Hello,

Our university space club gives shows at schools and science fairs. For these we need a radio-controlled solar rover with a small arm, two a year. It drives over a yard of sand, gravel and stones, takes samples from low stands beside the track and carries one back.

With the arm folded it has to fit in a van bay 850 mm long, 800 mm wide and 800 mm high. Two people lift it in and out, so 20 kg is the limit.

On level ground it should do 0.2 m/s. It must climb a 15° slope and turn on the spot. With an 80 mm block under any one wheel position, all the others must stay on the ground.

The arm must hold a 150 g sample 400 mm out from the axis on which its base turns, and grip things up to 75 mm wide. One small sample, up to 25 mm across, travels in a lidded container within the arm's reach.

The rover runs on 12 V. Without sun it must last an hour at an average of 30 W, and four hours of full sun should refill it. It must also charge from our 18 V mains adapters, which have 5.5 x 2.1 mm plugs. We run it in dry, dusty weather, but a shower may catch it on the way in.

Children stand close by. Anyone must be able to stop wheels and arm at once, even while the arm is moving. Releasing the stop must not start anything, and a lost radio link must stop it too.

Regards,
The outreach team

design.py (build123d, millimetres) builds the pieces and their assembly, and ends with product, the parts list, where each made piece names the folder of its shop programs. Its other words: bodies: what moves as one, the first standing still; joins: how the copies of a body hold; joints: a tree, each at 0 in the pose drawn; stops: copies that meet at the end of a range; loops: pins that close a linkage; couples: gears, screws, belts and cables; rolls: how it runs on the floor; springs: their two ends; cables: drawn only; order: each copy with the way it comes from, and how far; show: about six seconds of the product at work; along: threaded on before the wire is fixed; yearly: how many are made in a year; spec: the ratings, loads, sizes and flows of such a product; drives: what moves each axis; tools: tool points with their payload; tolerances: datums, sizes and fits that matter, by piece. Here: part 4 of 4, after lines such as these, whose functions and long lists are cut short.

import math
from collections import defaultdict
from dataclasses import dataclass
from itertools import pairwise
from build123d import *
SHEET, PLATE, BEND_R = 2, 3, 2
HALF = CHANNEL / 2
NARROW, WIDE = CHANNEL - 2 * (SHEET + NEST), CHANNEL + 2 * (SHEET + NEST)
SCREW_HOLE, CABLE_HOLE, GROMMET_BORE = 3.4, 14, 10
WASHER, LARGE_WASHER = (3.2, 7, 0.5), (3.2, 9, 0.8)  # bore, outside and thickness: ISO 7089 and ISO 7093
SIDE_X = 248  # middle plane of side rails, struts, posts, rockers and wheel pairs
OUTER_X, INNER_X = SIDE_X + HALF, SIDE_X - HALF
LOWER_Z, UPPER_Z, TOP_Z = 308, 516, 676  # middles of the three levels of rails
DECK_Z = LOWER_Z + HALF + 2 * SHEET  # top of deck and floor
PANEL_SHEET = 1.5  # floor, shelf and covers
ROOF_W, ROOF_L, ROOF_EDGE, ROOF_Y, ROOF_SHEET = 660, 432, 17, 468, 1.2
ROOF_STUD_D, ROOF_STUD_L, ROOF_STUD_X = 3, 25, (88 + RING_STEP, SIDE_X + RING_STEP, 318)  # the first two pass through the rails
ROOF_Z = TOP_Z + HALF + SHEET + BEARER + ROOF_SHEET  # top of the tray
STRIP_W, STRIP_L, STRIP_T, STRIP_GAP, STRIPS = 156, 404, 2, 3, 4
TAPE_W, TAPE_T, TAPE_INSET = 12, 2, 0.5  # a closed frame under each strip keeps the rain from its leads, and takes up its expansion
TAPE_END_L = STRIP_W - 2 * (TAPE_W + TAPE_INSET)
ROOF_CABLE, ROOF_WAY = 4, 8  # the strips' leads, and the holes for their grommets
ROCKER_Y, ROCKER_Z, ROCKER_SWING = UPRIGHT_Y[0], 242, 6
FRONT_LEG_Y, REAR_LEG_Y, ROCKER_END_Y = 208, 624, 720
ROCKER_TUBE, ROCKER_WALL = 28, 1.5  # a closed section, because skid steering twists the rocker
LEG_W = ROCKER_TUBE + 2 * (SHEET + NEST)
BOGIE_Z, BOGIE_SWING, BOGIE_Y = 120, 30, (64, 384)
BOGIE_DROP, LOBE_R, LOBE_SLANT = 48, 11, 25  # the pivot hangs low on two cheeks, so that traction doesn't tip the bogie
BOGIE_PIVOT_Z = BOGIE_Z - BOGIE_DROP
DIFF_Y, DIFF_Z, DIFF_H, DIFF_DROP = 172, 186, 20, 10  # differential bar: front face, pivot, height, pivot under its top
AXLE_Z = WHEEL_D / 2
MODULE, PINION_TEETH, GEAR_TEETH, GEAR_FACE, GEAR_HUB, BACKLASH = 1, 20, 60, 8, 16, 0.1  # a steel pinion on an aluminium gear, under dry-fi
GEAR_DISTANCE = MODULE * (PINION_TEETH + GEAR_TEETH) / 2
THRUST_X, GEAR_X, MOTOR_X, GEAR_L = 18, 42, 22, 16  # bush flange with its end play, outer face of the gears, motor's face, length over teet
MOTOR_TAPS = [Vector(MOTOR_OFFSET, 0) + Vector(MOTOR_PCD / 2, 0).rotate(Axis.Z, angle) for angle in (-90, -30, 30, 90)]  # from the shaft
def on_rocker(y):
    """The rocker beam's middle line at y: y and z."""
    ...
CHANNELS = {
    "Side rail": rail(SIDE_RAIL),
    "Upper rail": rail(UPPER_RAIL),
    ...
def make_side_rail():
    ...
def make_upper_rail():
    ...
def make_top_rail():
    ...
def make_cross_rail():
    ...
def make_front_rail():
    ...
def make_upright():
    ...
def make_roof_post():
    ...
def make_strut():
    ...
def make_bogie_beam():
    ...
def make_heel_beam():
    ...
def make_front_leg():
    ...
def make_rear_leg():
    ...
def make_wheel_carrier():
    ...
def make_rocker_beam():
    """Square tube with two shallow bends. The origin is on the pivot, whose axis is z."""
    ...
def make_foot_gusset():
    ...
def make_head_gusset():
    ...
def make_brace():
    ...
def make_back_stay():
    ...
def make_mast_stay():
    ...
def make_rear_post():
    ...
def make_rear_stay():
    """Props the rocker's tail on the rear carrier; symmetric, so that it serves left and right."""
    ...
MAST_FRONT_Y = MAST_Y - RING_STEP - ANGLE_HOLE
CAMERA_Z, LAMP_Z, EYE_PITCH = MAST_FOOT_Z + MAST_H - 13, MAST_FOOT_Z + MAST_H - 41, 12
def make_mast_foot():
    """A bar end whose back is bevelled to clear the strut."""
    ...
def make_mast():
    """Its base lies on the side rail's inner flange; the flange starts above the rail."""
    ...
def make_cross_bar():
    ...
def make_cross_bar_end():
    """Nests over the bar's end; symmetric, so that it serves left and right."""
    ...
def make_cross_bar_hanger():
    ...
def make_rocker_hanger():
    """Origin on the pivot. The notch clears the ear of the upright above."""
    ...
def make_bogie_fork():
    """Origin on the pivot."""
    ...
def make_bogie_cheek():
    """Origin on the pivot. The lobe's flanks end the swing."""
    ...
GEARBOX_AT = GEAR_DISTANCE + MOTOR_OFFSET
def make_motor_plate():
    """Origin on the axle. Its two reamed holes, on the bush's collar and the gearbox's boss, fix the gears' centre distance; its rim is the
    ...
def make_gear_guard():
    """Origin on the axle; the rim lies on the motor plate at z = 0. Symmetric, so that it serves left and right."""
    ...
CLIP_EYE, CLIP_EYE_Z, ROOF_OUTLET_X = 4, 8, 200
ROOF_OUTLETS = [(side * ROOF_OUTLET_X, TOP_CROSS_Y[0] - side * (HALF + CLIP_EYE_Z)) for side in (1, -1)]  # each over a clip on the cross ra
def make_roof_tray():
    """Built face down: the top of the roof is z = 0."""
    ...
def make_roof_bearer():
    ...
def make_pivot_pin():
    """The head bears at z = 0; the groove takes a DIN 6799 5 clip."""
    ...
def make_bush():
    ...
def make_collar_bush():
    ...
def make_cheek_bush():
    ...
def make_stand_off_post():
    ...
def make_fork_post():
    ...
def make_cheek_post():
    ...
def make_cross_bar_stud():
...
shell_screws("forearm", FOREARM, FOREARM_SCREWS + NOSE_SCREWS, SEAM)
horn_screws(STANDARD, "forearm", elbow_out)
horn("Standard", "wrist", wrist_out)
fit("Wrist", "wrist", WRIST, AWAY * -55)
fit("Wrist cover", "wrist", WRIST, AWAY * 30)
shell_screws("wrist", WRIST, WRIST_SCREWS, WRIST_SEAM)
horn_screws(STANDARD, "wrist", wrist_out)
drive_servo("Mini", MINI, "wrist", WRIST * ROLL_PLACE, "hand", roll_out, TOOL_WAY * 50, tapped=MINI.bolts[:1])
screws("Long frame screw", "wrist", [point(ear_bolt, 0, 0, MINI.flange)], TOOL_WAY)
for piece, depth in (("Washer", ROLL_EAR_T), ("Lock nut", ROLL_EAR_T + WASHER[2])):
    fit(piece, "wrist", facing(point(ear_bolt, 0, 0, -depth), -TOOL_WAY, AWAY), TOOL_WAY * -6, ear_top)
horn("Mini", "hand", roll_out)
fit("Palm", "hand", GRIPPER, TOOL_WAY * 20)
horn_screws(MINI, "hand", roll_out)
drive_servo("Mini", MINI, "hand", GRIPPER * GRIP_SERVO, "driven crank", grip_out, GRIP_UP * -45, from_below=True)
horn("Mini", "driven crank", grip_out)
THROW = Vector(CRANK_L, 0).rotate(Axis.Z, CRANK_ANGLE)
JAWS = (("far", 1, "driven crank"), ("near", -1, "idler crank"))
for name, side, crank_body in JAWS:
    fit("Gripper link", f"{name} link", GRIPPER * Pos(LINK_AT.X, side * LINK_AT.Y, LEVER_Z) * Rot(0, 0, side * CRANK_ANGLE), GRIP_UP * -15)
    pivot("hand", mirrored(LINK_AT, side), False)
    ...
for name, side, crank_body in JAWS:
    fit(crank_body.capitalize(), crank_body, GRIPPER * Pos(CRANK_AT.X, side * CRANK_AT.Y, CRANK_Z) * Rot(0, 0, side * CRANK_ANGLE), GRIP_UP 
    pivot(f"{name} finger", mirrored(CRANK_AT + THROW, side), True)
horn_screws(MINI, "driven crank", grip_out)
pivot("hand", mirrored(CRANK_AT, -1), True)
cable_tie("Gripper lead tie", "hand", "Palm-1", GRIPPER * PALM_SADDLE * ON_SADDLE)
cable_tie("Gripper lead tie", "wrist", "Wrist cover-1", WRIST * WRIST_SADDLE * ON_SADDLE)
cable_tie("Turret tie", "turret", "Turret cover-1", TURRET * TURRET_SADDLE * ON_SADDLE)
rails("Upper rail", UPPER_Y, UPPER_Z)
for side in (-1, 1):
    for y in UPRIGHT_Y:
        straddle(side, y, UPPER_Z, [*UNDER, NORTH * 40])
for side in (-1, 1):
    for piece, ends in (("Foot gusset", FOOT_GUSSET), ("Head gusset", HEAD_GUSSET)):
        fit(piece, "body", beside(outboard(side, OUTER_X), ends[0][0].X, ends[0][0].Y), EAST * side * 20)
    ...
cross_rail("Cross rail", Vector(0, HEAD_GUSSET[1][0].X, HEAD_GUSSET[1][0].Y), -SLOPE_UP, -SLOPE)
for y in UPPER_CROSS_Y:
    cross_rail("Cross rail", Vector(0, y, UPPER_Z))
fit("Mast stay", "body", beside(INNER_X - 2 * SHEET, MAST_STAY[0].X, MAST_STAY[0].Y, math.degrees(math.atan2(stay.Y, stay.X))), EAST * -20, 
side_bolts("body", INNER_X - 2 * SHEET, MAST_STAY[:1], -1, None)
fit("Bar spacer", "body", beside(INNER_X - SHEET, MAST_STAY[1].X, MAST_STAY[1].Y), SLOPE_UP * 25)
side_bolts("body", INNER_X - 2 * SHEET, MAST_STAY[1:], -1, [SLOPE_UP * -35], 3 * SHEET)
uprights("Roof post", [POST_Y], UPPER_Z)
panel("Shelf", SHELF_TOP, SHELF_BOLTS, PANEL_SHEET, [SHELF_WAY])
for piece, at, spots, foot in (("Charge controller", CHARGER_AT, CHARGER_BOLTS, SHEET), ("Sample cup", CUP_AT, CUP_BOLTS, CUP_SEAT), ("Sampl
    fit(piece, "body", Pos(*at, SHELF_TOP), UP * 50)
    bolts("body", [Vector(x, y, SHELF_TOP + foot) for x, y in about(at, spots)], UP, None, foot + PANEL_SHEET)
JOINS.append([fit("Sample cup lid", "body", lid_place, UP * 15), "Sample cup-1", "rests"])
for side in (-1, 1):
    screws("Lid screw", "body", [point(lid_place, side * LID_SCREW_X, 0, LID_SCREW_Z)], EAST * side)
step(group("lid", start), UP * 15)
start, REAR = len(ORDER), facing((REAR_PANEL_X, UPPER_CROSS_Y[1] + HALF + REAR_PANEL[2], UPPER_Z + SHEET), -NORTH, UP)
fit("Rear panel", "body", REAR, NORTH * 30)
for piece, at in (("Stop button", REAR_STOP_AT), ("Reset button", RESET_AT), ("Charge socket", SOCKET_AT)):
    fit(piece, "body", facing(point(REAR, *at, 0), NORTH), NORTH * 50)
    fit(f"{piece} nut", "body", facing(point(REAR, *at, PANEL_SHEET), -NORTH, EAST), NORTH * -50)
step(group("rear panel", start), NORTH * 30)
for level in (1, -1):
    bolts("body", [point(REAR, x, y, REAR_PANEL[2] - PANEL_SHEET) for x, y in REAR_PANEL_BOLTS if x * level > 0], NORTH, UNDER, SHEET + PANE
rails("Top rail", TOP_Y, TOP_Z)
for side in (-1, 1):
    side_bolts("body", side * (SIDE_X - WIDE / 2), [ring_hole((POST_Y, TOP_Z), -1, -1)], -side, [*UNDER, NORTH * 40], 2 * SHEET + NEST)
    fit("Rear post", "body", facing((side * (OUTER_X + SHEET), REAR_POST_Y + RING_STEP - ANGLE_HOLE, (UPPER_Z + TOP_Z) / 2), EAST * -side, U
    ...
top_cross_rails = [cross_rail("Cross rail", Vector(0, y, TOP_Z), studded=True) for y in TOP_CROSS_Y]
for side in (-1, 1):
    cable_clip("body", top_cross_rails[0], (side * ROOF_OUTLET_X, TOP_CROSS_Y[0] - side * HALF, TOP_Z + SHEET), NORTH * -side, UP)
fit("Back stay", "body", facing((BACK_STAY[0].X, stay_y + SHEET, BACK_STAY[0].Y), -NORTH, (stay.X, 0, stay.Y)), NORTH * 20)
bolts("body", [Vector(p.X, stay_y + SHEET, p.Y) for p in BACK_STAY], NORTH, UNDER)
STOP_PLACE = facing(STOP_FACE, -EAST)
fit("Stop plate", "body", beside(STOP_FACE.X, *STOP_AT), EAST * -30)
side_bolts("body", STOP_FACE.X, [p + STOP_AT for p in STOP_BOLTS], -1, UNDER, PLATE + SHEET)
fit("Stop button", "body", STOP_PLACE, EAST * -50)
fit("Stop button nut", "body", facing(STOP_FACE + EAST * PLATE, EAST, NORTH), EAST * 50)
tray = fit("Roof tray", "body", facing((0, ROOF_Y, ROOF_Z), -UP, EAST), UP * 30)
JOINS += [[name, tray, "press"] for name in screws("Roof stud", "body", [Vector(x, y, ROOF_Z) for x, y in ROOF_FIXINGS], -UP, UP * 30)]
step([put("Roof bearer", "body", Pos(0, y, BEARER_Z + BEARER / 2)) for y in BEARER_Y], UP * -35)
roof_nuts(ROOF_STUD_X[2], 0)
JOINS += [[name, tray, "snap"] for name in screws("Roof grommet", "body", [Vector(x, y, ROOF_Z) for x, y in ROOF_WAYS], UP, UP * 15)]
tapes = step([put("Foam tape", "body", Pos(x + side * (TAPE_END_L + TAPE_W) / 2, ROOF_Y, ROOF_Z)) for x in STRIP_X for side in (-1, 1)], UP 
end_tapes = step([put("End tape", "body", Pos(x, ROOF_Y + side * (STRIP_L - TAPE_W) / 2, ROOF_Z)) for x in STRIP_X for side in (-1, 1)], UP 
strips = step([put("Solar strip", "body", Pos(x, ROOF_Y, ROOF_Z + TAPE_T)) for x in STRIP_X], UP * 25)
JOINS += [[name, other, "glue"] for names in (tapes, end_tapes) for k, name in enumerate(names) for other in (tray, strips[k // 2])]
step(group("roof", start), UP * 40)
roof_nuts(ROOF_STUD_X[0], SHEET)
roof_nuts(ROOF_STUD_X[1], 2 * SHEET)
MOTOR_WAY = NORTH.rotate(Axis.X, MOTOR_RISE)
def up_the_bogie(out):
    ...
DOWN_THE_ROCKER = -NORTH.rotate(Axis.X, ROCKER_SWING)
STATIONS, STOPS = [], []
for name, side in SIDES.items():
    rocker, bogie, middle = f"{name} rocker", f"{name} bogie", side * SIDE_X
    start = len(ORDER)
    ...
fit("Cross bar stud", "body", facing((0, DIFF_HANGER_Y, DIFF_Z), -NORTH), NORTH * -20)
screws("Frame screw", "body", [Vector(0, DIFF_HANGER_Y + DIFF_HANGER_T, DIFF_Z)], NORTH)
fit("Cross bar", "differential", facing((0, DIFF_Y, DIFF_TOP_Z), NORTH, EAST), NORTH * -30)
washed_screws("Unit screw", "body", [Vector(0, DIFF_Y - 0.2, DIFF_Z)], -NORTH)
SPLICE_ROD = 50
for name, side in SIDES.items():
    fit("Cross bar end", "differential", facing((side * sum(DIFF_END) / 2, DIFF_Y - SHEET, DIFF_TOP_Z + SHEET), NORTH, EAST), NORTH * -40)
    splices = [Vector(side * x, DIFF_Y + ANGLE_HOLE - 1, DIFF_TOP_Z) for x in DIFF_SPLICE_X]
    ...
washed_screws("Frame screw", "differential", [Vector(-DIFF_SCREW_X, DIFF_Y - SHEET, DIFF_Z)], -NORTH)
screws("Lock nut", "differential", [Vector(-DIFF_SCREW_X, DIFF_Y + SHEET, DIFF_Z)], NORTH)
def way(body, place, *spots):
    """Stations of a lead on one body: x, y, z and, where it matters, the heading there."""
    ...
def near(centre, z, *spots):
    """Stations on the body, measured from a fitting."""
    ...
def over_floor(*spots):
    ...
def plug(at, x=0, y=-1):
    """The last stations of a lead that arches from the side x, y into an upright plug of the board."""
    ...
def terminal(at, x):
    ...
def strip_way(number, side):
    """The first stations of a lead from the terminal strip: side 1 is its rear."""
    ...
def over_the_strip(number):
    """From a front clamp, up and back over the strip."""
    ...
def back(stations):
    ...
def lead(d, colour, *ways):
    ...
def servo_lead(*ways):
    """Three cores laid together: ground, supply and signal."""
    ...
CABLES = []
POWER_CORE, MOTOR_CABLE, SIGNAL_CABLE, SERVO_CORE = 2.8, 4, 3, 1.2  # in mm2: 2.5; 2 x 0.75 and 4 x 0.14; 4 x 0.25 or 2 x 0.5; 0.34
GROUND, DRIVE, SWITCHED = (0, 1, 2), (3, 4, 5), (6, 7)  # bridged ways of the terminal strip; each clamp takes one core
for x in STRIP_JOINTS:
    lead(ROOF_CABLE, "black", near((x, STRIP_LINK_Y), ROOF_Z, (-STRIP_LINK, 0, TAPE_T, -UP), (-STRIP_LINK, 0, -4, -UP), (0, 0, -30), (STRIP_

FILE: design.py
CHARGER_FRONT = (CHARGER_AT[0], CHARGER_AT[1] - CHARGER[1] / 2)
ROOF_DROP = (0, 0, ROOF_Z + TAPE_T, -UP), (0, 0, TOP_Z + SHEET, -UP)  # through grommet and clip
lead(ROOF_CABLE, "grey", near(ROOF_OUTLETS[0], 0, *ROOF_DROP, (0, 0, ROOF_Z - 120)), near(CHARGER_FRONT, SHELF_TOP, (176, -50, 14), (150, -12, 6, -EAST), (75, -18, 7), (45, 0, 10, NORTH)))
lead(ROOF_CABLE, "black", near(ROOF_OUTLETS[1], 0, *ROOF_DROP, (-8, 6, ROOF_Z - 120)), near(CHARGER_FRONT, SHELF_TOP, (-190, -28, 10, EAST), (10, -24, 18), (35, 0, 10, NORTH)))
lead(POWER_CORE, "white", near(CHARGER_FRONT, SHELF_TOP, (-25, 0, 10, -NORTH), (-70, -60, 6), (-190, -115, 12)),
     over_floor((-195, 258, 190), (-185, 235, 90), (-170, 190, 28)), near(FUSE_AT, DECK_Z, (0, 45, 24), (-8, FUSE_BOX[1] / 2, 18, -NORTH)))
lead(POWER_CORE, "black", near(CHARGER_FRONT, SHELF_TOP, (-2, 0, 10, -NORTH)), near(SHELF_WAY, SHELF_TOP, (-2, 0, -1, -UP), (-2, -10, -80)),
     over_floor((25, 310, 56), (45, 255, 28)), back(over_the_strip(GROUND[1])))
lead(SIGNAL_CABLE, "black", way("body", REAR, (*SOCKET_AT, 13, UP), (14, SOCKET_AT[1], 30), (27, SOCKET_AT[1], 60)),  # the charge socket
     near(CHARGER_AT, SHELF_TOP, (70, 90, 4), (45, CHARGER[1] / 2, 10, -NORTH)))
lead(SIGNAL_CABLE, "black", near(CHARGER_FRONT, SHELF_TOP, (-40, 0, 10, -NORTH), (-120, -50, 4)),  # the pack's thermistor
     over_floor((-240, 345, 220), (-288, 300, 190), (-286, 262, 130), (-235, 262, 60), (-130, 250, 45), (30, 315, 45)), near(BATTERY_AT, FLOOR_Z, (-BATTERY[0] / 2, 0, 24, EAST)))

# ---- Battery, fuse, main switch, relay and stop buttons
lead(POWER_CORE, "red", near(BATTERY_AT, FLOOR_Z, (-BATTERY[0] / 2, -14, 22, -EAST)), over_floor((45, 305, 22), (-20, 232, 22), (-150, 172, 12)),
     near(FUSE_AT, DECK_Z, (20, 46, 8), (8, FUSE_BOX[1] / 2, 8, -NORTH)))
lead(POWER_CORE, "black", near(BATTERY_AT, FLOOR_Z, (-BATTERY[0] / 2, -14, 12, -EAST)), over_floor((56, 305, 16), (56, 255, 26)), back(over_the_strip(GROUND[2])))


def under_switch(side):
    return near(SWITCH_WAY, FLOOR_Z, (2 * side, 0, -1, -UP), (2 * side, -25, -45)) + near(SWITCH_AT, DECK_Z, (2 * side, 25, -48), (1.5 * side, 0, -19, UP))


lead(POWER_CORE, "red", near(FUSE_AT, DECK_Z, (-8, FUSE_BOX[1] / 2, 14, NORTH)), near(SWITCH_WAY, FLOOR_Z, (-8, -24, 24)), under_switch(-1))
lead(POWER_CORE, "red", strip_way(SWITCHED[0], -1), over_floor((76, 187, 9, -EAST), (30, 186, 12), (-60, 205, 12)), near(SWITCH_WAY, FLOOR_Z, (26, 0, 20)), under_switch(1))


def on_relay(x, y):
    return near(RELAY_AT, FLOOR_Z + RELAY[2], (x, y, 0, -UP))


lead(POWER_CORE, "red", strip_way(SWITCHED[1], -1), over_floor((102, 194, 20), (114, 200, 40)), on_relay(-8, -6))
lead(POWER_CORE, "red", strip_way(DRIVE[2], -1), over_floor((82, 195, 19, UP), (108, 212, 44)), on_relay(-8, 6))
lead(SIGNAL_CABLE, "black", back(on_relay(9, 0)), over_floor((132, 226, 48), (62, 240, 48), (48, 300, 42)), plug(RELAY_PLUG, 0.1, -1))
lead(SIGNAL_CABLE, "black", way("body", STOP_PLACE, (0, 0, -38, -UP)), over_floor((-150, 600, 112), (-44, 520, 62)), plug(STOP_PLUG, -0.1, 1))
lead(SIGNAL_CABLE, "black", way("body", REAR, (-10, REAR_STOP_AT[1], 32, -EAST), (-90, REAR_STOP_AT[1], 44)), over_floor((52, 570, 40), (32, 490, 24)), plug(REAR_STOP_PLUG, 0.1, 1))
lead(SIGNAL_CABLE, "black", way("body", REAR, (*RESET_AT, RESET_L, UP), (-18, RESET_AT[1], 38, -EAST), (-90, RESET_AT[1], 44)), over_floor((72, 560, 52), (4, 495, 40)), plug(RESET_PLUG, 0.1, 1))
for colour, start, x in (("red", over_the_strip(DRIVE[0]), -5), ("black", over_the_strip(GROUND[0]), 0), ("red", strip_way(SWITCHED[0], 1), 5)):
    lead(POWER_CORE, colour, start, over_floor((46 + x, 250, 22 - x)), terminal(SUPPLY_PLUG, x))

# ---- Motor drivers: supply, bus and the six gearmotors
DRIVER_END, DRIVER_Z = 1 - DRIVER[0] / 2, UNIT_TAP + 8
for k, at in enumerate(DRIVER_AT):
    for colour, number, y in (("red", DRIVE[k], -3), ("black", GROUND[k], 3)):
        lane = DRIVER_END - 26 - 7 * k - y * 0.55
        feed = over_floor((STRIP_AT[0] + STRIP_WAYS[number] - 24, 244 - y, 6 + 4.5 * k - y / 2), *[(x, 252 - 7 * k - y * 0.55, 3 + rise, -EAST) for x, rise in ((-20, 4 * k), (-130, 0))])
        corner = near((at[0], DRIVER_AT[0][1]), FLOOR_Z, (lane, -22, 5, NORTH)) + (near(at, FLOOR_Z, (lane, y - 28, 5, NORTH)) if k else [])
        lead(POWER_CORE, colour, strip_way(number, 1), feed, corner, near(at, FLOOR_Z, (DRIVER_END, y, DRIVER_Z, EAST)))
    lead(SIGNAL_CABLE, "white", near(at, FLOOR_Z, (DRIVER[0] / 2 - 5, 0, UNIT_TAP + 10, UP), (DRIVER[0] / 2 - 5, (14, 22, -18)[k], 42)), plug(BUS_PLUGS[k], *((-0.5, -0.9), (-0.2, 1), (-0.6, 0.8))[k])[k == 1:])


def motor_end(station, side):
    """Down to the encoder cap at the motor's inboard end."""
    _, body, _, y = next(s for s in STATIONS if s[0] == station)
    return way(body, Pos(Vector(side * (SIDE_X + MOTOR_X - MOTOR_L + 6), y, AXLE_Z) + MOTOR_WAY * GEARBOX_AT), (0, 0, 16, -UP))


def motor_start(driver, y):
    return near(DRIVER_AT[driver], FLOOR_Z, (DRIVER_END, y, DRIVER_Z, -EAST))


def across(body, side, *spots):
    """Stations drawn for the right side, mirrored for the left."""
    return way(body, Location(), *[(side * x, y, z, *[(side * h.X, h.Y, h.Z) for h in heading]) for x, y, z, *heading in spots])


TO_THE_RAIL = {  # the driver, its terminal and the run over the floor
    "right front": (0, -16, (-196, 262, 30), (-165, 215, 32), (-20, 178, 8), (150, 168, 8), (216, 188, 20), (221, 305, 6)),
    "right middle": (0, 16, (-205, 285, 36), (-170, 228, 40), (0, 232, 36), (170, 236, 36), (222, 250, 28), (226, 294, 12)),
    "left front": (1, -16, (-200, 370, 16), (-222, 342, 12)),
    "left middle": (1, 16, (-208, 385, 44), (-216, 332, 22))}
RAIL_EYE_Z, BOGIE_EYE_Z = LOWER_Z + HALF + CLIP_EYE_Z, BOGIE_Z + HALF + CLIP_EYE_Z
LEG_CABLE_X = LEG_W / 2 + PLATE + MOTOR_CABLE / 2  # in the leg's tie, from the leg's middle


def past_the_rocker_pivot(name, side, clip_y, lane):
    """A service loop that hangs free from a clip on the rail, round the pivot's axis, to the rocker's tie; lane 1 is the upper cable there."""
    tie = on_rocker(ROCKER_TIE_Y) + Vector(0, lane * MOTOR_CABLE / 2).rotate(Axis.Z, ROCKER_SWING)
    return (across("body", side, (SIDE_X, clip_y, RAIL_EYE_Z, EAST), (302, ROCKER_Y - 4 - 6 * lane, ROCKER_Z + 10 + 3 * lane, Vector(-1, -1, -2)))
            + across(f"{name} rocker", side, (SIDE_X + (ROCKER_TUBE + MOTOR_CABLE) / 2, tie.X, tie.Y, DOWN_THE_ROCKER)))


def past_the_bogie_pivot(name, side, out):
    """A service loop that hangs free from the leg's tie, turns on the pivot's axis and rises to the bogie's clip: rearward on the outboard side, forward on the inboard one."""
    at, clear = Pos(side * SIDE_X, *BOGIE_PIVOT), side * out * (LEG_CABLE_X + 6)
    return (way(f"{name} rocker", at, (side * out * LEG_CABLE_X, 0, LEG_TIE_Z - BOGIE_PIVOT_Z, -UP), (clear, -17 * out, 25, -UP), (clear, 0, 0, Vector(0, out, -0.2)))
            + way(f"{name} bogie", at, (side * out * (NARROW / 2 + CLIP_EYE_Z), out * BOGIE_LOOP_Y, BOGIE_DROP, up_the_bogie(out))))


for name, side in SIDES.items():
    rocker, bogie = f"{name} rocker", f"{name} bogie"
    front, middle = RAIL_CLIP_Y
    driver, y, *run = TO_THE_RAIL[f"{name} front"]
    lead(MOTOR_CABLE, "black", motor_start(driver, y), over_floor(*run), past_the_rocker_pivot(name, side, front, -1),
         across(rocker, side, (264, 244, 221), (230, 229, 199)), past_the_bogie_pivot(name, side, -1),
         across(bogie, side, (206, 124, 137, -EAST), (189, 136, 125, NORTH - UP)), motor_end(f"{name} front", side))
    driver, y, *run = TO_THE_RAIL[f"{name} middle"]
    lead(MOTOR_CABLE, "black", motor_start(driver, y), over_floor(*run), past_the_rocker_pivot(name, side, middle, 1),
         across(rocker, side, (274, 220, 218)), past_the_bogie_pivot(name, side, 1),
         across(bogie, side, (SIDE_X, BOGIE_CLIP_Y, BOGIE_EYE_Z, -EAST), (214, 335, 136)), motor_end(f"{name} middle", side))
    run = over_floor((-190, 590, 30), (-150, 625, 22), (0, 636, 4), (160, 630, 14), (196, 608, 20)) if side > 0 else over_floor((-200, 555, 34), (-206, 584, 26))
    # The rear cable's service loop hangs free between the clips on rail and leg, and bulges toward the pivot
    lead(MOTOR_CABLE, "black", motor_start(2, 16 * side), run, near(REAR_WAYS[side > 0], FLOOR_Z, (0, 0, -1, -UP)),
         across("body", side, (INNER_X - CLIP_EYE_Z, REAR_CLIP_Y, LOWER_Z, -NORTH), (214, 506, 262, -UP), (214, 540, 226, NORTH)),
         across(rocker, side, (220, 596, 214), (SIDE_X - LEG_W / 2 - CLIP_EYE_Z, REAR_LEG_Y, LEG_CLIP_Z, -UP), (210, 690, 132)), motor_end(f"{name} rear", side))

# ---- Sonar, radio, camera and lamp
lead(SIGNAL_CABLE, "white", near(SONAR_AT, DECK_Z, (0, SONAR_BOARD[1], SONAR_Z, NORTH), (14, 40, 20), (55, 45, 10), (62, 90, 14)), over_floor((-95, 190, 30), (-72, 290, 34)), plug(SONAR_PLUG, -0.2, -1))
lead(SIGNAL_CABLE, "white", near(RADIO_AT, DECK_Z, (-20, RADIO[1] / 2, 24, NORTH), (-16, 70, 45)), over_floor((80, 215, 95), (50, 300, 90)), plug(RADIO_PLUG, 0.2, -1))
MAST_HEEL = (INNER_X - SHEET, MAST_FRONT_Y)

for z, x, socket, lane in ((LAMP_Z, 3, LAMP_PLUG, 0), (CAMERA_Z, 0, CAMERA_PLUG, 4)):
    lead(SIGNAL_CABLE, "black", near(MAST_HEEL, z, (x, -6, 0, -EAST), (-11 - lane, -6, -18), (-4 - 1.5 * lane, -2, -50)), near(MAST_HEEL, MAST_TIE_Z, (-1.65, 3 + 0.8 * lane, 0, -UP)),
         near(MAST_HEEL, DECK_Z, (-4 - lane, 4 + lane, 45, -UP), (-4 - lane, 40, 5, NORTH)),
         over_floor((INNER_X - 8 - lane, 160, 3, NORTH), (190, 190 - lane, 9, -EAST), (45, 192 - lane, 22 + lane), (22 - lane, 250, 52 + lane), (52 + lane, 335, 48 + lane)), plug(socket, 0.3 - lane / 8, -1))


# ---- Servo leads: through the clips on the far side of the links, over each pitch axis, and in a service loop at wrist roll and base
def down_the_link(body, place, clip, k):
    y = (k - 1.5) * LEAD_PITCH
    bow = [(clip - 22, y, CHEEK + 5), (0, y, CHEEK + 15, -EAST)] if body == "forearm" else [(clip - 32, y, CHEEK + 15, -EAST)]
    return way(body, place, (clip, y, FAR + 3, -EAST), *bow)


def along_the_link(body, place, clip, k):
    return way(body, place, (LINK - 36, (k - 1.5) * LEAD_PITCH - 2, CHEEK + 6)) + down_the_link(body, place, clip, k)


def out_of_the_link(body, place, clip, k):
    x, y = LEAD_EXIT
    z = SEAM + STANDARD.lead_z
    inside = way(body, place, (LINK + STANDARD.stub, 0, z, EAST), (LINK + 17, 6, z, NORTH), (LINK + 8, 14, z, -EAST), (LINK - 24, 14, z + 3), (x + 6, y + 3, -3),
                 (x, y, FAR - 1, (-0.6, -0.15, 0.8)), (x - 9, y - 3, FAR + 5.5))
    return inside + down_the_link(body, place, clip, k)


def on_saddle(body, place, y, heading):
    """In the tie."""
    return way(body, place, (0, y, SADDLE_H + LEAD_PITCH / 2, heading))


def to_the_board(k):
    """The base's service loop hangs free between the turret's tie and the tie mount on the floor."""
    x = (k - 2) * LEAD_PITCH
    return (on_saddle("turret", TURRET * TURRET_SADDLE, -x, EAST) + over_floor((x + 54, 260, 82, (0, 0.2, 1)), (x + 12, 264 + x, 108, -EAST), (x - 24, 272, 44))
            + near(TIE_AT, FLOOR_Z, (TIE_X + x, 0, TIE_Z, NORTH)) + plug(SERVO_PLUGS[k])[1:])


ROLL_LOOP = (  # the wrist roll's service loop hangs free between the ties on palm and wrist
    way("hand", GRIPPER * GRIP_SERVO, (MINI.stub, 0, MINI.lead_z, -EAST), (MINI.stub - 3.5, 5, MINI.lead_z + 1, NORTH)) + on_saddle("hand", GRIPPER * PALM_SADDLE, 0, EAST)
    + way("hand", GRIPPER, (16, 70, -42, (-0.8, 0.1, -0.6))) + on_saddle("wrist", WRIST * WRIST_SADDLE, 0, -EAST))
FROM_THE_HAND = ROLL_LOOP, way("wrist", WRIST, (ROLL_SEAT + MINI.lead_z, MINI.stub, 0, -NORTH), (30, -MINI.back - 10, 16), (24, -16, CHEEK + 10))
for k, start in zip((1, 0), FROM_THE_HAND):
    servo_lead(start, way("wrist", WRIST, (0, (k - 1.5) * LEAD_PITCH, CHEEK + 15 - 5 * k)), along_the_link("forearm", FOREARM, FOREARM_CLIP, k),
               along_the_link("upper arm", UPPER_ARM, UPPER_ARM_CLIP, k), to_the_board(k))
servo_lead(out_of_the_link("forearm", FOREARM, FOREARM_CLIP, 2), along_the_link("upper arm", UPPER_ARM, UPPER_ARM_CLIP, 2), to_the_board(2))
servo_lead(out_of_the_link("upper arm", UPPER_ARM, UPPER_ARM_CLIP, 3), to_the_board(3))
GROOVE_X, GROOVE_Y = (STANDARD.width + LEAD_GROOVE) / 2, TURRET_SEAM + STANDARD.lead_z
servo_lead(way("turret", TURRET, (0, GROOVE_Y, STANDARD.stub, UP), (5, GROOVE_Y, STANDARD.slot, EAST), (GROOVE_X, GROOVE_Y, 6, -UP), (GROOVE_X, GROOVE_Y, -36, -UP),
               (6, -16, TURRET_LEAD_Z - 2), (0, 30, TURRET_LEAD_Z, NORTH), (2, 51, TURRET_LEAD_Z + 2), (16, 49, -34), (23, 34, -12), (14, 31, -1, -EAST)), to_the_board(4))
servo_lead(way("body", BASE, (STANDARD.stub, 0, BASE_SEAT + STANDARD.lead_z, EAST), (28, 25, -38), (-40, 100, -48)),
           way("body", Location(), (-62, 215, 230), (-67, 215, 100), (-61, 215, 78, EAST), (-50, 215, 100), (-28, 222, 170)), near(BASE_WAY, FLOOR_Z, (0, -24, -34), (0, 0, -1, UP), (-6, 30, 26)), plug(SERVO_PLUGS[5]))


def copies(piece, shape):
    return [place * shape for place in PLACES[piece]]


if __name__ == "__main__":
    assembly = Compound(children=[
        *copies("Side rail", make_side_rail()),  # Side rail
        *copies("Upper rail", make_upper_rail()),  # Upper rail
        *copies("Top rail", make_top_rail()),  # Top rail
        *copies("Cross rail", make_cross_rail()),  # Cross rail
        *copies("Front rail", make_front_rail()),  # Front rail
        *copies("Upright", make_upright()),  # Upright
        *copies("Roof post", make_roof_post()),  # Roof post
        *copies("Strut", make_strut()),  # Strut
        *copies("Rocker beam", make_rocker_beam()),  # Rocker beam
        *copies("Bogie beam", make_bogie_beam()),  # Bogie beam
        *copies("Heel beam", make_heel_beam()),  # Heel beam
        *copies("Front leg", make_front_leg()),  # Front leg
        *copies("Rear leg", make_rear_leg()),  # Rear leg
        *copies("Wheel carrier", make_wheel_carrier()),  # Wheel carrier
        *copies("Foot gusset", make_foot_gusset()),  # Foot gusset
        *copies("Head gusset", make_head_gusset()),  # Head gusset
        *copies("Brace", make_brace()),  # Brace
        *copies("Back stay", make_back_stay()),  # Back stay
        *copies("Mast stay", make_mast_stay()),  # Mast stay
        *copies("Rear post", make_rear_post()),  # Rear post
        *copies("Rear stay", make_rear_stay()),  # Rear stay
        *copies("Mast", make_mast()),  # Mast
        *copies("Cross bar", make_cross_bar()),  # Cross bar
        *copies("Cross bar end", make_cross_bar_end()),  # Cross bar end
        *copies("Cross bar hanger", make_cross_bar_hanger()),  # Cross bar hanger
        *copies("Rocker hanger", make_rocker_hanger()),  # Rocker hanger
        *copies("Bogie fork", make_bogie_fork()),  # Bogie fork
        *copies("Bogie cheek", make_bogie_cheek()),  # Bogie cheek
        *copies("Cheek post", make_cheek_post()),  # Cheek post
        *copies("Cheek bush", make_cheek_bush()),  # Cheek bush
        *copies("Roof tray", make_roof_tray()),  # Roof tray
        *copies("Roof bearer", make_roof_bearer()),  # Roof bearer
        *copies("Rear panel", make_rear_panel()),  # Rear panel
        *copies("Stop plate", make_stop_plate()),  # Stop plate
        *copies("Deck", make_deck()),  # Deck
        *copies("Floor", make_floor()),  # Floor
        *copies("Shelf", make_shelf()),  # Shelf
        *copies("Battery clamp", make_battery_clamp()),  # Battery clamp
        *copies("Battery cover", make_battery_cover()),  # Battery cover
        *copies("Pivot pin", make_pivot_pin()),  # Pivot pin
        *copies("Bush", make_bush()),  # Bush
        *copies("Collar bush", make_collar_bush()),  # Collar bush
        *copies("Stand-off post", make_stand_off_post()),  # Stand-off post
        *copies("Fork post", make_fork_post()),  # Fork post
        *copies("Cross bar stud", make_cross_bar_stud()),  # Cross bar stud
        *copies("Leg pin", make_leg_pin()),  # Leg pin
        *copies("Mast foot", make_mast_foot()),  # Mast foot
        *copies("Axle", make_axle()),  # Axle
        *copies("Axle spacer", make_axle_spacer()),  # Axle spacer
        *copies("Wheel hub", make_wheel_hub()),  # Wheel hub
        *copies("Pinion", make_pinion()),  # Pinion
        *copies("Axle gear", make_axle_gear()),  # Axle gear
        *copies("Motor plate", make_motor_plate()),  # Motor plate
        *copies("Gear guard", make_gear_guard()),  # Gear guard
        *copies("Wheel", make_wheel()),  # Wheel
        *copies("Tyre", make_tyre()),  # Tyre
        *copies("Arm base", make_arm_base()),  # Arm base
        *copies("Bearing housing", make_bearing_housing()),  # Bearing housing
        *copies("Turret hub", make_turret_hub()),  # Turret hub
        *copies("Turret", make_turret()),  # Turret
        *copies("Turret cover", make_turret_cover()),  # Turret cover
        *copies("Upper arm", make_upper_arm()),  # Upper arm
        *copies("Upper arm cover", make_upper_arm_cover()),  # Upper arm cover
        *copies("Forearm", make_forearm()),  # Forearm
        *copies("Forearm cover", make_forearm_cover()),  # Forearm cover
        *copies("Wrist", make_wrist()),  # Wrist
        *copies("Wrist cover", make_wrist_cover()),  # Wrist cover
        *copies("Palm", make_palm()),  # Palm
        *copies("Driven crank", make_driven_crank()),  # Driven crank
        *copies("Idler crank", make_idler_crank()),  # Idler crank
        *copies("Gripper link", make_gripper_link()),  # Gripper link
        *copies("Finger", make_finger()),  # Finger
        *copies("Shoulder spring", make_shoulder_spring()),  # Shoulder spring
        *copies("Sample cup", make_sample_cup()),  # Sample cup
        *copies("Sample cup lid", make_sample_cup_lid()),  # Sample cup lid
        *copies("Sonar holder", make_sonar_holder()),  # Sonar holder
        *copies("Control board", make_control_board()),  # Control board
        *copies("Gearmotor", make_gearmotor()),  # Gearmotor
        *copies("Gearmotor shaft", make_gearmotor_shaft()),  # Gearmotor shaft
        *copies("Solar strip", make_solar_strip()),  # Solar strip
        *copies("Battery", make_battery()),  # Battery
        *copies("Motor driver", make_motor_driver()),  # Motor driver
        *copies("Terminal strip", make_terminal_strip()),  # Terminal strip
        *copies("Charge controller", make_charge_controller()),  # Charge controller
        *copies("Main switch", make_main_switch()),  # Main switch
        *copies("Relay", make_relay()),  # Relay
        *copies("Servo regulator", make_servo_regulator()),  # Servo regulator
        *copies("Heat sink", make_heat_sink()),  # Heat sink
        *copies("Charge socket", make_charge_socket()),  # Charge socket
        *copies("Charge socket nut", hexagon(13, 0, 4) - rod(8, 0, 4)),  # Charge socket nut
        *copies("Turret bearing outer", make_bearing_outer()),  # Turret bearing outer
        *copies("Turret bearing inner", make_bearing_inner()),  # Turret bearing inner
        *copies("Stop button", make_stop_button()),  # Stop button
        *copies("Stop button nut", make_stop_button_nut()),  # Stop button nut
        *copies("Reset button", make_reset_button()),  # Reset button
        *copies("Reset button nut", hexagon(14, 0, 3) - rod(RESET_D, 0, 3)),  # Reset button nut
        *copies("Sonar", make_sonar()),  # Sonar
        *copies("Camera", make_camera()),  # Camera
        *copies("Headlamp", make_headlamp()),  # Headlamp
        *copies("Finger pad", block(-JAW_L, 0, -PAD_T, 0, -JAW_H / 2, JAW_H / 2)),  # Finger pad
        *copies("Battery pad", block(-10, 10, -STRAP_W / 2, STRAP_W / 2, 0, FOAM_T)),  # Battery pad
        *copies("Cable clip", make_cable_clip()),  # Cable clip
        *copies("Tie mount", make_tie_mount()),  # Tie mount
        *copies("Cable tie", make_cable_tie()),  # Cable tie
        *copies("Rocker tie", make_rocker_tie()),  # Rocker tie
        *copies("Leg tie", make_leg_tie()),  # Leg tie
        *copies("Turret tie", saddle_tie(ARM_LEADS)),  # Turret tie
        *copies("Gripper lead tie", saddle_tie(1)),  # Gripper lead tie
        *copies("Foam tape", block(-TAPE_W / 2, TAPE_W / 2, -STRIP_L / 2, STRIP_L / 2, 0, TAPE_T)),  # Foam tape
        *copies("End tape", block(-TAPE_END_L / 2, TAPE_END_L / 2, -TAPE_W / 2, TAPE_W / 2, 0, TAPE_T)),  # End tape
        *copies("Grommet", grommet(GROMMET_BORE, CABLE_HOLE, PANEL_SHEET, 2)),  # Grommet
        *copies("Roof grommet", grommet(ROOF_CABLE, ROOF_WAY, ROOF_SHEET, 1.5)),  # Roof grommet
        *copies("Shear sleeve", make_shear_sleeve()),  # Shear sleeve
        *copies("Set screw", make_set_screw()),  # Set screw
        *copies("Lock nut", make_lock_nut()),  # Lock nut
        *copies("Clip", make_clip()),  # Clip
        *copies("Shoulder screw", make_shoulder_screw()),  # Shoulder screw
        *copies("Standard servo", servo_case(STANDARD)),  # Standard servo
        *copies("Standard servo output", servo_output(STANDARD)),  # Standard servo output
        *copies("Standard horn", servo_horn(STANDARD)),  # Standard horn
        *copies("Mini servo", servo_case(MINI)),  # Mini servo
        *copies("Mini servo output", servo_output(MINI)),  # Mini servo output
        *copies("Mini horn", servo_horn(MINI)),  # Mini horn
        *copies("Radio", case(RADIO, RADIO_BOLTS)),  # Radio
        *copies("Fuse box", case(FUSE_BOX, FUSE_BOLTS)),  # Fuse box
        *copies("Frame screw", cap_screw(10)),  # Frame screw
        *copies("Long frame screw", cap_screw(12)),  # Long frame screw
        *copies("Unit screw", cap_screw(8)),  # Unit screw
        *copies("Spacer screw", cap_screw(16)),  # Spacer screw
        *copies("Corner screw", cap_screw(40)),  # Corner screw
        *copies("Board screw", pan_screw(3, 6)),  # Board screw
        *copies("Deck screw", pan_screw(3, 10)),  # Deck screw
        *copies("Horn screw", pan_screw(3, 10)),  # Horn screw
        *copies("Horn arm screw", countersunk_screw(6)),  # Horn arm screw
        *copies("Housing screw", countersunk_screw(10)),  # Housing screw
        *copies("Tapping screw", pan_screw(2.9, 9.5)),  # Tapping screw
        *copies("Shell screw", pan_screw(2.9, SHELL_SCREW_L)),  # Shell screw
        *copies("Turret screw", pan_screw(2.9, TURRET_SCREW_L)),  # Turret screw
        *copies("Lid screw", pan_screw(2.9, LID_SCREW_L)),  # Lid screw
        *copies("Washer", ring(*WASHER)),  # Washer
        *copies("Large washer", ring(*LARGE_WASHER)),  # Large washer
        *copies("Bar spacer", ring(3.2, 8, SHEET)),  # Bar spacer
        *copies("Motor spacer", ring(3.2, 8, MOTOR_X - HALF)),  # Motor spacer
        *copies("Board spacer", hexagon(5.5, 0, BOARD_LIFT) - rod(3, 0, BOARD_LIFT)),  # Board spacer
        *copies("Roof stud", rod(ROOF_STUD_D, 0, ROOF_STUD_L)),  # Roof stud
        *copies("Splice rod", rod(3, -SPLICE_ROD, 0)),  # Splice rod
        *copies("Spring pin", rod(SPRING_PIN_D, 0, SPRING_PIN_L)),  # Spring pin
    ])


def made(material, finish, *names):
    return {name: {"folder": name.lower().replace(" ", "_").replace("-", "_"), "material": material, "finish": finish} for name in names}


def unit(name, finish, grams, threads=(), material="ABS"):
    return {"bought": name, "finish": finish, "material": material, "grams": grams, "threads": list(threads)}


def thread(d, pitch, start, end, male=False):
    return {"male": male, "d": d, "pitch": pitch, "from": list(start), "to": list(end)}


def base_taps(spots):
    return [thread(3, 0.5, (x, y, 0), (x, y, UNIT_TAP)) for x, y in spots]

def servo_pieces(size, s, name, grams, horn_grams):
    top = s.boss + SPLINE_L
    return {f"{size} servo": unit(name, "black plastic", grams - 2),
            f"{size} servo output": unit(name, "brass", 2, [thread(3, 0.5, (0, 0, top), (0, 0, top - SPLINE_TAP))], "brass C360"),
            f"{size} horn": unit(f"aluminium double-arm servo horn, 25 teeth, {s.horn} mm, tapped M3", "aluminium", horn_grams,
                                 [thread(3, 0.5, (x, y, s.horn_top), (x, y, s.horn_top - HORN_T)) for x, y in s.horn_taps], "aluminium 6061-T6")}


def hinge(name, on, at, axis, span=None, moves=None, **more):
    return {"name": name, "type": "hinge", "on": on, "moves": moves or name, "at": at, "axis": axis, **({"range": span} if span else {}), **more}


def servo_drive(joint, size, number, peak, speed):
    # Servos are sold by stall torque alone; half of it is what they hold for a short job
    return {"joint": joint, "by": [f"{size} servo-{number}", f"{size} servo output-{number}"], "rated": peak / 2, "peak": peak, "speed": speed, "brake": False}


GEARMOTOR = "DC gear motor 37 mm, 12 V, 52:1, 150 rpm, 2.3 N m and 4.6 A at stall, with magnetic encoder and suppression capacitors"
RATIO = GEAR_TEETH / PINION_TEETH
BEARING = "ball bearing 6810-2RS, 50 x 65 x 7"
TOOL_POINT = point(GRIPPER, GRIPPER_L - JAW_L / 2, 0, PALM_Z + PALM_T / 2)
on_palm = lambda spot, side: point(GRIPPER, spot.X, side * spot.Y, PALM_Z)

product = {
    "name": "Solar rover with a small servo arm",
    "yearly": 2,
    "pieces": {
        **made("aluminium 5052-H32", "aluminium", *CHANNELS, "Foot gusset", "Head gusset", "Brace", "Back stay", "Mast stay", "Rear post", "Rear stay", "Mast", "Cross bar", "Cross bar end",
               "Cross bar hanger", "Rocker hanger", "Bogie fork", "Bogie cheek", "Motor plate", "Roof tray", "Rear panel", "Stop plate", "Deck", "Floor", "Shelf"),
        **made("aluminium 6063-T6", "aluminium", "Roof bearer", "Rocker beam"),
        **made("aluminium 5052-H32", "#4a322e paint", "Battery cover"),
        **made("aluminium 6061-T6", "aluminium", "Stand-off post", "Fork post", "Cheek post", "Mast foot", "Wheel hub", "Bearing housing", "Turret hub"),
        **made("aluminium 7075-T6", "aluminium", "Axle gear"),
        **made("steel C45", "blackened steel", "Pivot pin", "Leg pin", "Axle", "Pinion"),
        **made("phosphor bronze", "bronze", "Bush", "Collar bush", "Cheek bush"),
        **made("brass C360", "brass", "Cross bar stud"),
        **made("acetal (POM)", "white plastic", "Axle spacer"),
        **made("spring steel", "steel", "Shoulder spring"),
        **made("PA12", "#d9dbd2 plastic", "Wheel"),
        **made("PA12", "#8d9094 plastic", "Arm base", "Gear guard"),
        **made("PA12", "#e2500f plastic", "Turret", "Turret cover", "Upper arm", "Upper arm cover", "Forearm", "Forearm cover", "Wrist", "Wrist cover"),
        **made("PA12", "#efe9c8 plastic", "Palm", "Driven crank", "Idler crank", "Gripper link", "Finger"),
        **made("PA12", "#2f7fd0 plastic", "Sample cup", "Sample cup lid"),
        **made("PA12", "black plastic", "Sonar holder", "Battery clamp"),
        **made("FR4", "green", "Control board"),
        **servo_pieces("Standard", STANDARD, "standard serial servo, metal gears 300:1, two ball bearings, potentiometer read out over the signal wire, 6 V, 2.2 N m and 3 A at stall", 64, 2.5),
        **servo_pieces("Mini", MINI, "mini serial servo, metal gears, potentiometer read out over the signal wire, 6 V, 0.55 N m and 1.4 A at stall", 32, 2),
        "Gearmotor": unit(GEARMOTOR, "zinc steel", 200, [thread(3, 0.5, (p.X, p.Y, 0), (p.X, p.Y, -UNIT_TAP)) for p in MOTOR_TAPS], "mild steel S235"),
        "Gearmotor shaft": unit(GEARMOTOR, "steel", 8, material="steel C45"),
        "Turret bearing outer": unit(BEARING, "steel", 32, material="bearing steel 100Cr6"),
        "Turret bearing inner": unit(BEARING, "steel", 20, material="bearing steel 100Cr6"),
        "Solar strip": unit("solar laminate 156 x 404, 4.5 V 9 W, ETFE front", "#38303a plastic", 200, material="PET"),
        "Battery": unit("NiMH battery pack 12 V 3 Ah, with its own 30 A fuse and a thermistor", "black plastic", 600),
        "Motor driver": unit("dual H-bridge motor driver module 30 V, 10 A a channel, with encoder inputs and I2C", "#d8dcdc plastic", 45, base_taps(DRIVER_BOLTS), "FR4"),
        "Terminal strip": unit("terminal strip, 8 ways for 4 mm2, 32 A, with bridges", "white plastic", 35, base_taps(STRIP_BOLTS), "PA6"),
        "Charge controller": unit("solar charge controller 12 V 5 A for NiMH, with a second input for an 18 V mains adapter", "black plastic", 130),
        "Servo regulator": unit("step-down converter module, 7 to 24 V in, 6 V 15 A out, 37 x 10 x 10", "black plastic", 14, material="FR4"),
        "Heat sink": unit("finned heat sink 37 x 24 x 15 with thermal adhesive", "aluminium", 14, material="aluminium 6063-T6"),
        "Relay": unit("power relay with mounting ears, coil 12 V 1 W, 1 NO contact 40 A at 14 V DC", "black plastic", 35, material="PA6"),
        "Radio": unit("serial radio link 2.4 GHz, 12 V 1 W, boxed", "#20222c plastic", 60, base_taps(RADIO_BOLTS)),
        "Fuse box": unit("blade fuse holder with 25 A fuse", "black plastic", 20, base_taps(FUSE_BOLTS), "PA6"),
        "Main switch": unit("rocker switch 12 V 30 A", "dark red plastic", 12, material="PA6"),
        "Stop button": unit("emergency stop button 22 mm, latching, 1 NC contact 3 A", "red plastic", 45, [thread(22, 1, (0, 0, 0), (0, 0, -STOP_THREAD), True)], "PA6"),
        "Stop button nut": unit("panel nut M22x1", "black plastic", 2, [thread(22, 1, (0, 0, 0), (0, 0, 5))], "PA6"),
        "Reset button": unit("push button 12 mm, momentary, 1 NO contact 2 A", "blue plastic", 6, [thread(RESET_D, 0.75, (0, 0, 0), (0, 0, -RESET_THREAD), True)], "PA6"),
        "Reset button nut": unit("panel nut M12x0.75", "zinc steel", 1, [thread(RESET_D, 0.75, (0, 0, 0), (0, 0, 3))], "brass C360"),
        "Sonar": unit("ultrasonic range sensor 45 x 20, 40 kHz, 5 V", "aluminium", 9, material="FR4"),
        "Camera": unit("miniature wireless camera 12 V 1 W", "black plastic", 15, base_taps(EYE_BOLTS)),
        "Headlamp": unit("LED lamp 12 V 0.5 W", "black plastic", 8, base_taps(EYE_BOLTS)),
        "Tyre": unit("solid rubber tyre 100 x 19, bore 82, for an 84 mm rim", "black rubber", 49, material="rubber NR"),
        "Finger pad": unit("self-adhesive soft rubber pad 22 x 12 x 2, 30 Shore A", "black rubber", 0.6, material="rubber NR"),
        "Battery pad": unit("self-adhesive foam pad 20 x 24 x 4", "black rubber", 0.3, material="foam"),
        "Cable clip": unit("push-in cable clip for a 4 mm cable and an 8 mm hole", "black plastic", 0.6, material="PA6"),
        "Tie mount": unit("screw-down tie mount with its cable tie", "black plastic", 1.2, material="PA6"),
        **{name: unit("cable tie 2.5 x 100", "white plastic", 0.2, material="PA6") for name in ("Cable tie", "Turret tie", "Gripper lead tie")},
        **{name: unit("cable tie 2.5 x 200", "white plastic", 0.4, material="PA6") for name in ("Rocker tie", "Leg tie")},
        "Foam tape": unit("double-sided closed-cell foam tape 12 x 2, 404 long", "black rubber", 3, material="foam"),
        "End tape": unit("double-sided closed-cell foam tape 12 x 2, 131 long", "black rubber", 1, material="foam"),
        "Roof grommet": unit("rubber grommet, bore 4, for an 8 mm hole in 1.2 mm sheet", "black rubber", 0.3, material="rubber EPDM"),
        "Shear sleeve": unit("slotted spring pin, light duty, ISO 13337 5 x 32", "steel", 1.7, material="stainless spring steel 301"),
        "Grommet": unit("rubber grommet, bore 10, for a 14 mm hole in 1.5 mm sheet", "black rubber", 1, material="rubber NR"),
        # Screws in tapped metal are set with medium thread locker
        "Frame screw": {"bought": "ISO4762 M3x10"},
        "Long frame screw": {"bought": "ISO4762 M3x12"},
        "Unit screw": {"bought": "ISO4762 M3x8"},
        "Spacer screw": {"bought": "ISO4762 M3x16"},
        "Corner screw": {"bought": "ISO4762 M3x40"},
        "Board screw": {"bought": "ISO7045 M3x6"},
        "Deck screw": {"bought": "ISO7045 M3x10"},
        "Horn screw": {"bought": "ISO7045 M3x10"},
        "Horn arm screw": {"bought": "ISO10642 M3x6"},
        "Housing screw": {"bought": "ISO10642 M3x10"},
        "Turret screw": {"bought": f"TAPPING 2.9x{TURRET_SCREW_L}"},
        "Tapping screw": {"bought": "TAPPING 2.9x9.5"},
        "Shell screw": {"bought": f"TAPPING 2.9x{SHELL_SCREW_L}"},
        "Lid screw": {"bought": f"TAPPING 2.9x{LID_SCREW_L}", "finish": "zinc steel"},
        "Set screw": {"bought": f"ISO4026 M4x{SET_SCREW_L}"},
        "Lock nut": {"bought": "ISO10511 M3"},
        "Washer": {"bought": "ISO7089 M3"},
        "Clip": {"bought": "DIN6799 5"},
        "Roof stud": {"bought": f"STUD M3x{ROOF_STUD_L}"},
        "Charge socket": {"bought": "JACK 5.5x2.1"},
        "Charge socket nut": {"bought": "ISO4035 M8x1"},
        "Splice rod": {"bought": f"ROD M3x{SPLICE_ROD}", "finish": "blackened steel"},
        "Spring pin": {"bought": f"ISO2338 3x{SPRING_PIN_L}"},
        "Large washer": unit("washer ISO 7093 3.2 x 9", "blackened steel", 0.4, material="mild steel S235"),
        "Bar spacer": unit("aluminium spacer 3.2 x 8 x 2", "aluminium", 0.2, material="aluminium 6061-T6"),
        "Motor spacer": unit("aluminium spacer 3.2 x 8 x 6", "aluminium", 0.7, material="aluminium 6061-T6"),
        "Board spacer": unit("hexagon spacer M3 x 10", "brass", 1.5, [thread(3, 0.5, (0, 0, 0), (0, 0, BOARD_LIFT))], "brass C360"),
        "Shoulder screw": unit("shoulder screw 4 f9 x 4, M3 x 10", "steel", 1.5, [thread(3, 0.5, (0, 0, 0), (0, 0, -SHOULDER_THREAD), True)], "stainless steel 304"),
    },
    "bodies": dict(BODIES),
    "joins": JOINS,
    "joints": [
        hinge("base", "body", BASE.position, UP, [-100 - BASE_YAW, 80 - BASE_YAW], "turret"),
        hinge("shoulder", "turret", UPPER_ARM.position, AWAY, [-75 - SHOULDER_LEAN, 75 - SHOULDER_LEAN], "upper arm"),
        hinge("elbow", "upper arm", FOREARM.position, AWAY, [-90 - ELBOW_BEND, 90 - ELBOW_BEND], "forearm"),
        hinge("wrist pitch", "forearm", WRIST.position, AWAY, [-90 - WRIST_BEND, 90 - WRIST_BEND], "wrist"),
        hinge("wrist roll", "wrist", GRIPPER.position, TOOL_WAY, [-90, 90], "hand"),
        hinge("gripper", "hand", on_palm(CRANK_AT, 1), GRIP_UP, [-CRANK_ANGLE, CRANK_SWING - CRANK_ANGLE], "driven crank"),
        hinge("idler crank", "hand", on_palm(CRANK_AT, -1), GRIP_UP),
        *[hinge(f"{name} link", "hand", on_palm(LINK_AT, side), GRIP_UP) for name, side, _ in JAWS],
        *[hinge(f"{name} finger", crank_body, on_palm(CRANK_AT + THROW, side), GRIP_UP) for name, side, crank_body in JAWS],
        *[hinge(f"{name} rocker", "body", [side * SIDE_X, ROCKER_Y, ROCKER_Z], EAST, [-ROCKER_SWING, ROCKER_SWING], holds_by="load", lifted=True) for name, side in SIDES.items()],
        *[hinge(f"{name} bogie", f"{name} rocker", [side * SIDE_X, *BOGIE_PIVOT], EAST, [-BOGIE_SWING, BOGIE_SWING], holds_by="load", lifted=True) for name, side in SIDES.items()],
        hinge("differential", "body", [0, DIFF_Y, DIFF_Z], NORTH),
        *[hinge(f"{name} wheel", on, [side * SIDE_X, y, AXLE_Z], EAST) for name, on, side, y in STATIONS],
        *[hinge(f"{name} motor", on, Vector(side * SIDE_X, y, AXLE_Z) + MOTOR_WAY * GEAR_DISTANCE, EAST) for name, on, side, y in STATIONS],
    ],
    "stops": STOPS,
    "tolerances": {
        "Bearing housing": {"general": "ISO 2768-mK", "datums": [[BEARING_D / 2 - 1, 0, BEARING_W], [BEARING_D / 2, 0, BEARING_W / 2]],
                            "features": [{"at": [BEARING_D / 2, 0, BEARING_W / 2], "size": "H7", "ra": 1.6}, {"at": [HOUSING_D / 2 - 2, 0, BEARING_NIP], "place": 0.05}]},
        "Turret hub": {"general": "ISO 2768-mK", "datums": [[BEARING_BORE / 2 + 1, 0, BEARING_W], [(BEARING_BORE + HUB_PRESS) / 2, 0, BEARING_W / 2]],
                       "features": [{"at": [(BEARING_BORE + HUB_PRESS) / 2, 0, BEARING_W / 2], "size": "js6", "ra": 0.8}, {"at": [BEARING_BORE / 2 - 2, 0, BEARING_NIP], "place": 0.05}]},
        # The holes for the spring sleeves are reamed through leg and beam together, held square in a jig
        "together": [["Rocker beam", "Front leg"], ["Rocker beam", "Rear leg"], ["Heel beam", "Rear leg"], ["Heel beam", "Wheel carrier"], ["Bogie beam", "Wheel carrier"]],
    },
    "loops": [
        *[{"between": [f"{name} link", f"{name} finger"], "at": on_palm(LINK_AT + THROW, side), "axis": GRIP_UP} for name, side, _ in JAWS],
        *[{"between": ["differential", f"{name} rocker"], "type": "slot", "at": [side * SIDE_X, DIFF_Y - 1, DIFF_Z], "axis": NORTH, "along": EAST} for name, side in SIDES.items()],
    ],
    "couples": [
        {"follows": "idler crank", "drive": "gripper", "ratio": -1, "between": ["Idler crank-1", "Driven crank-1"]},
        *[{"follows": f"{name} motor", "drive": f"{name} wheel", "ratio": -RATIO, "between": [f"Pinion-{k}", f"Axle gear-{k}"]} for k, (name, *_) in enumerate(STATIONS, 1)],
    ],
    "drives": [
        # With 150 g and the forearm level the elbow carries 0.85 N m; the shoulder 0.85 upright, 1.05 at 35 degrees of lean and 0.8 at 75, where its springs take 0.6 of 1.4
        *[servo_drive(joint, "Standard", k, 2.2, 320) for k, joint in enumerate(("base", "shoulder", "elbow", "wrist pitch"), 1)],
        *[servo_drive(joint, "Mini", k, 0.55, 480) for k, joint in enumerate(("wrist roll", "gripper"), 1)],
        # Through the spur pair; rated: a quarter of the gearmotor's stall torque; peak: the drivers' 2.5 A limit
        *[{"joint": f"{name} wheel", "by": [f"Gearmotor-{k}", f"Gearmotor shaft-{k}"], "rated": 1.6, "peak": 3.4, "speed": 300, "brake": False} for k, (name, *_) in enumerate(STATIONS, 1)],
    ],
    "tools": [{"on": "Finger-1", "at": TOOL_POINT, "payload_kg": 0.15}],
    "rolls": {"along": [0, -1, 0], "wheels": [[f"{name} wheel", f"Tyre-{2 * k - 1}", f"Tyre-{2 * k}"] for k, (name, *_) in enumerate(STATIONS, 1)]},
    "springs": [{"copy": f"Shoulder spring-{k}", "from": ["turret", foot], "to": ["upper arm", foot + PULL * SPRING_L]} for k, foot in enumerate(SPRING_FEET, 1)],

    # Rails
    #   roof     18 V 2 A     four strips in series, or the charge socket -> charge controller -> the fuse's outlet, ahead of the switch, and ground; a thermistor lead watches the pack
    #   battery  12 V 24 A    NiMH pack -> 25 A fuse -> main switch -> terminal strip -> relay, and control board J1.3
    #   drive    12 V 23 A    relay contact -> terminal strip -> three drivers, each limited to 2.5 A a motor (15 A), and control board J1.1 (8.2 A, 10 A fuse)
    #   servo    6 V 15 A     step-down module U1, fed by the drive rail -> J3 to J8; all six servos at stall take 4 x 3 + 2 x 1.4 = 14.8 A
    #   aux      12 V 1 A     board fuse F2 -> controller, radio, camera, headlamp and U2
    #   stop     12 V 0.15 A  aux -> J2, side stop button -> J16, rear stop button -> J18, reset button, bridged by K1's contact -> K1's coil and J17, the relay's coil -> Q1
    #                         either stop button, or the controller on a lost link or a flat pack, drops the drive and servo rails; only the reset button brings them back
    #   logic    5 V 0.5 A    converter U2 -> sonar, and the drivers' logic and encoders
    # Motors and sensors
    #   right front and middle gearmotors: driver 1; left front and middle: driver 2; both rear: driver 3; six cores each, two for the motor, four for its encoder
    #   drivers 1 to 3: I2C from J9 to J11, four cores
    #   wrist roll, gripper, wrist pitch, elbow, shoulder and base servos, which report their potentiometers over the signal core: J3 to J8, three cores each; there are no brakes or fans
    #   the 400 mm leads of the five servos above the base have plug-in extensions, drawn as one run
    #   sonar: J12, four cores; radio: J13, four cores; headlamp and camera: J14 and J15, two cores each
    # Service loops: a cable hangs free between the two holds named, and its stations there are its shape at rest
    #   rocker pivots: side rail's clip to rocker tie (front, middle) or to the rear leg's clip; bogie pivots: leg tie to the bogie's clip
    #   base: turret tie to the floor's tie mount; wrist roll: the palm's tie to the wrist's
    "cables": CABLES,
    "order": ORDER,
    "show": [
        {"move": {"roll": 240}, "seconds": 1.4},
        {"move": {"shoulder": 10, "elbow": -66, "wrist pitch": -30}, "seconds": 0.7},
        {"move": {"base": -100, "gripper": 55}, "seconds": 0.8},
        {"move": {"shoulder": 85, "elbow": -20, "wrist pitch": 5, "wrist roll": 60}, "seconds": 1},
        {"move": {"gripper": 10}, "seconds": 0.4},
        {"move": {"shoulder": 10, "elbow": -66, "wrist pitch": -30, "wrist roll": 0}, "seconds": 0.9},
        {"move": {"base": 0}, "seconds": 0.7},
        {"move": {"shoulder": 0, "elbow": 0, "wrist pitch": 0, "gripper": 0}, "seconds": 0.7},
    ],
    "spec": {"grams": 14500, "volts": 12, "watts": 30, "run_hours": 1},
}
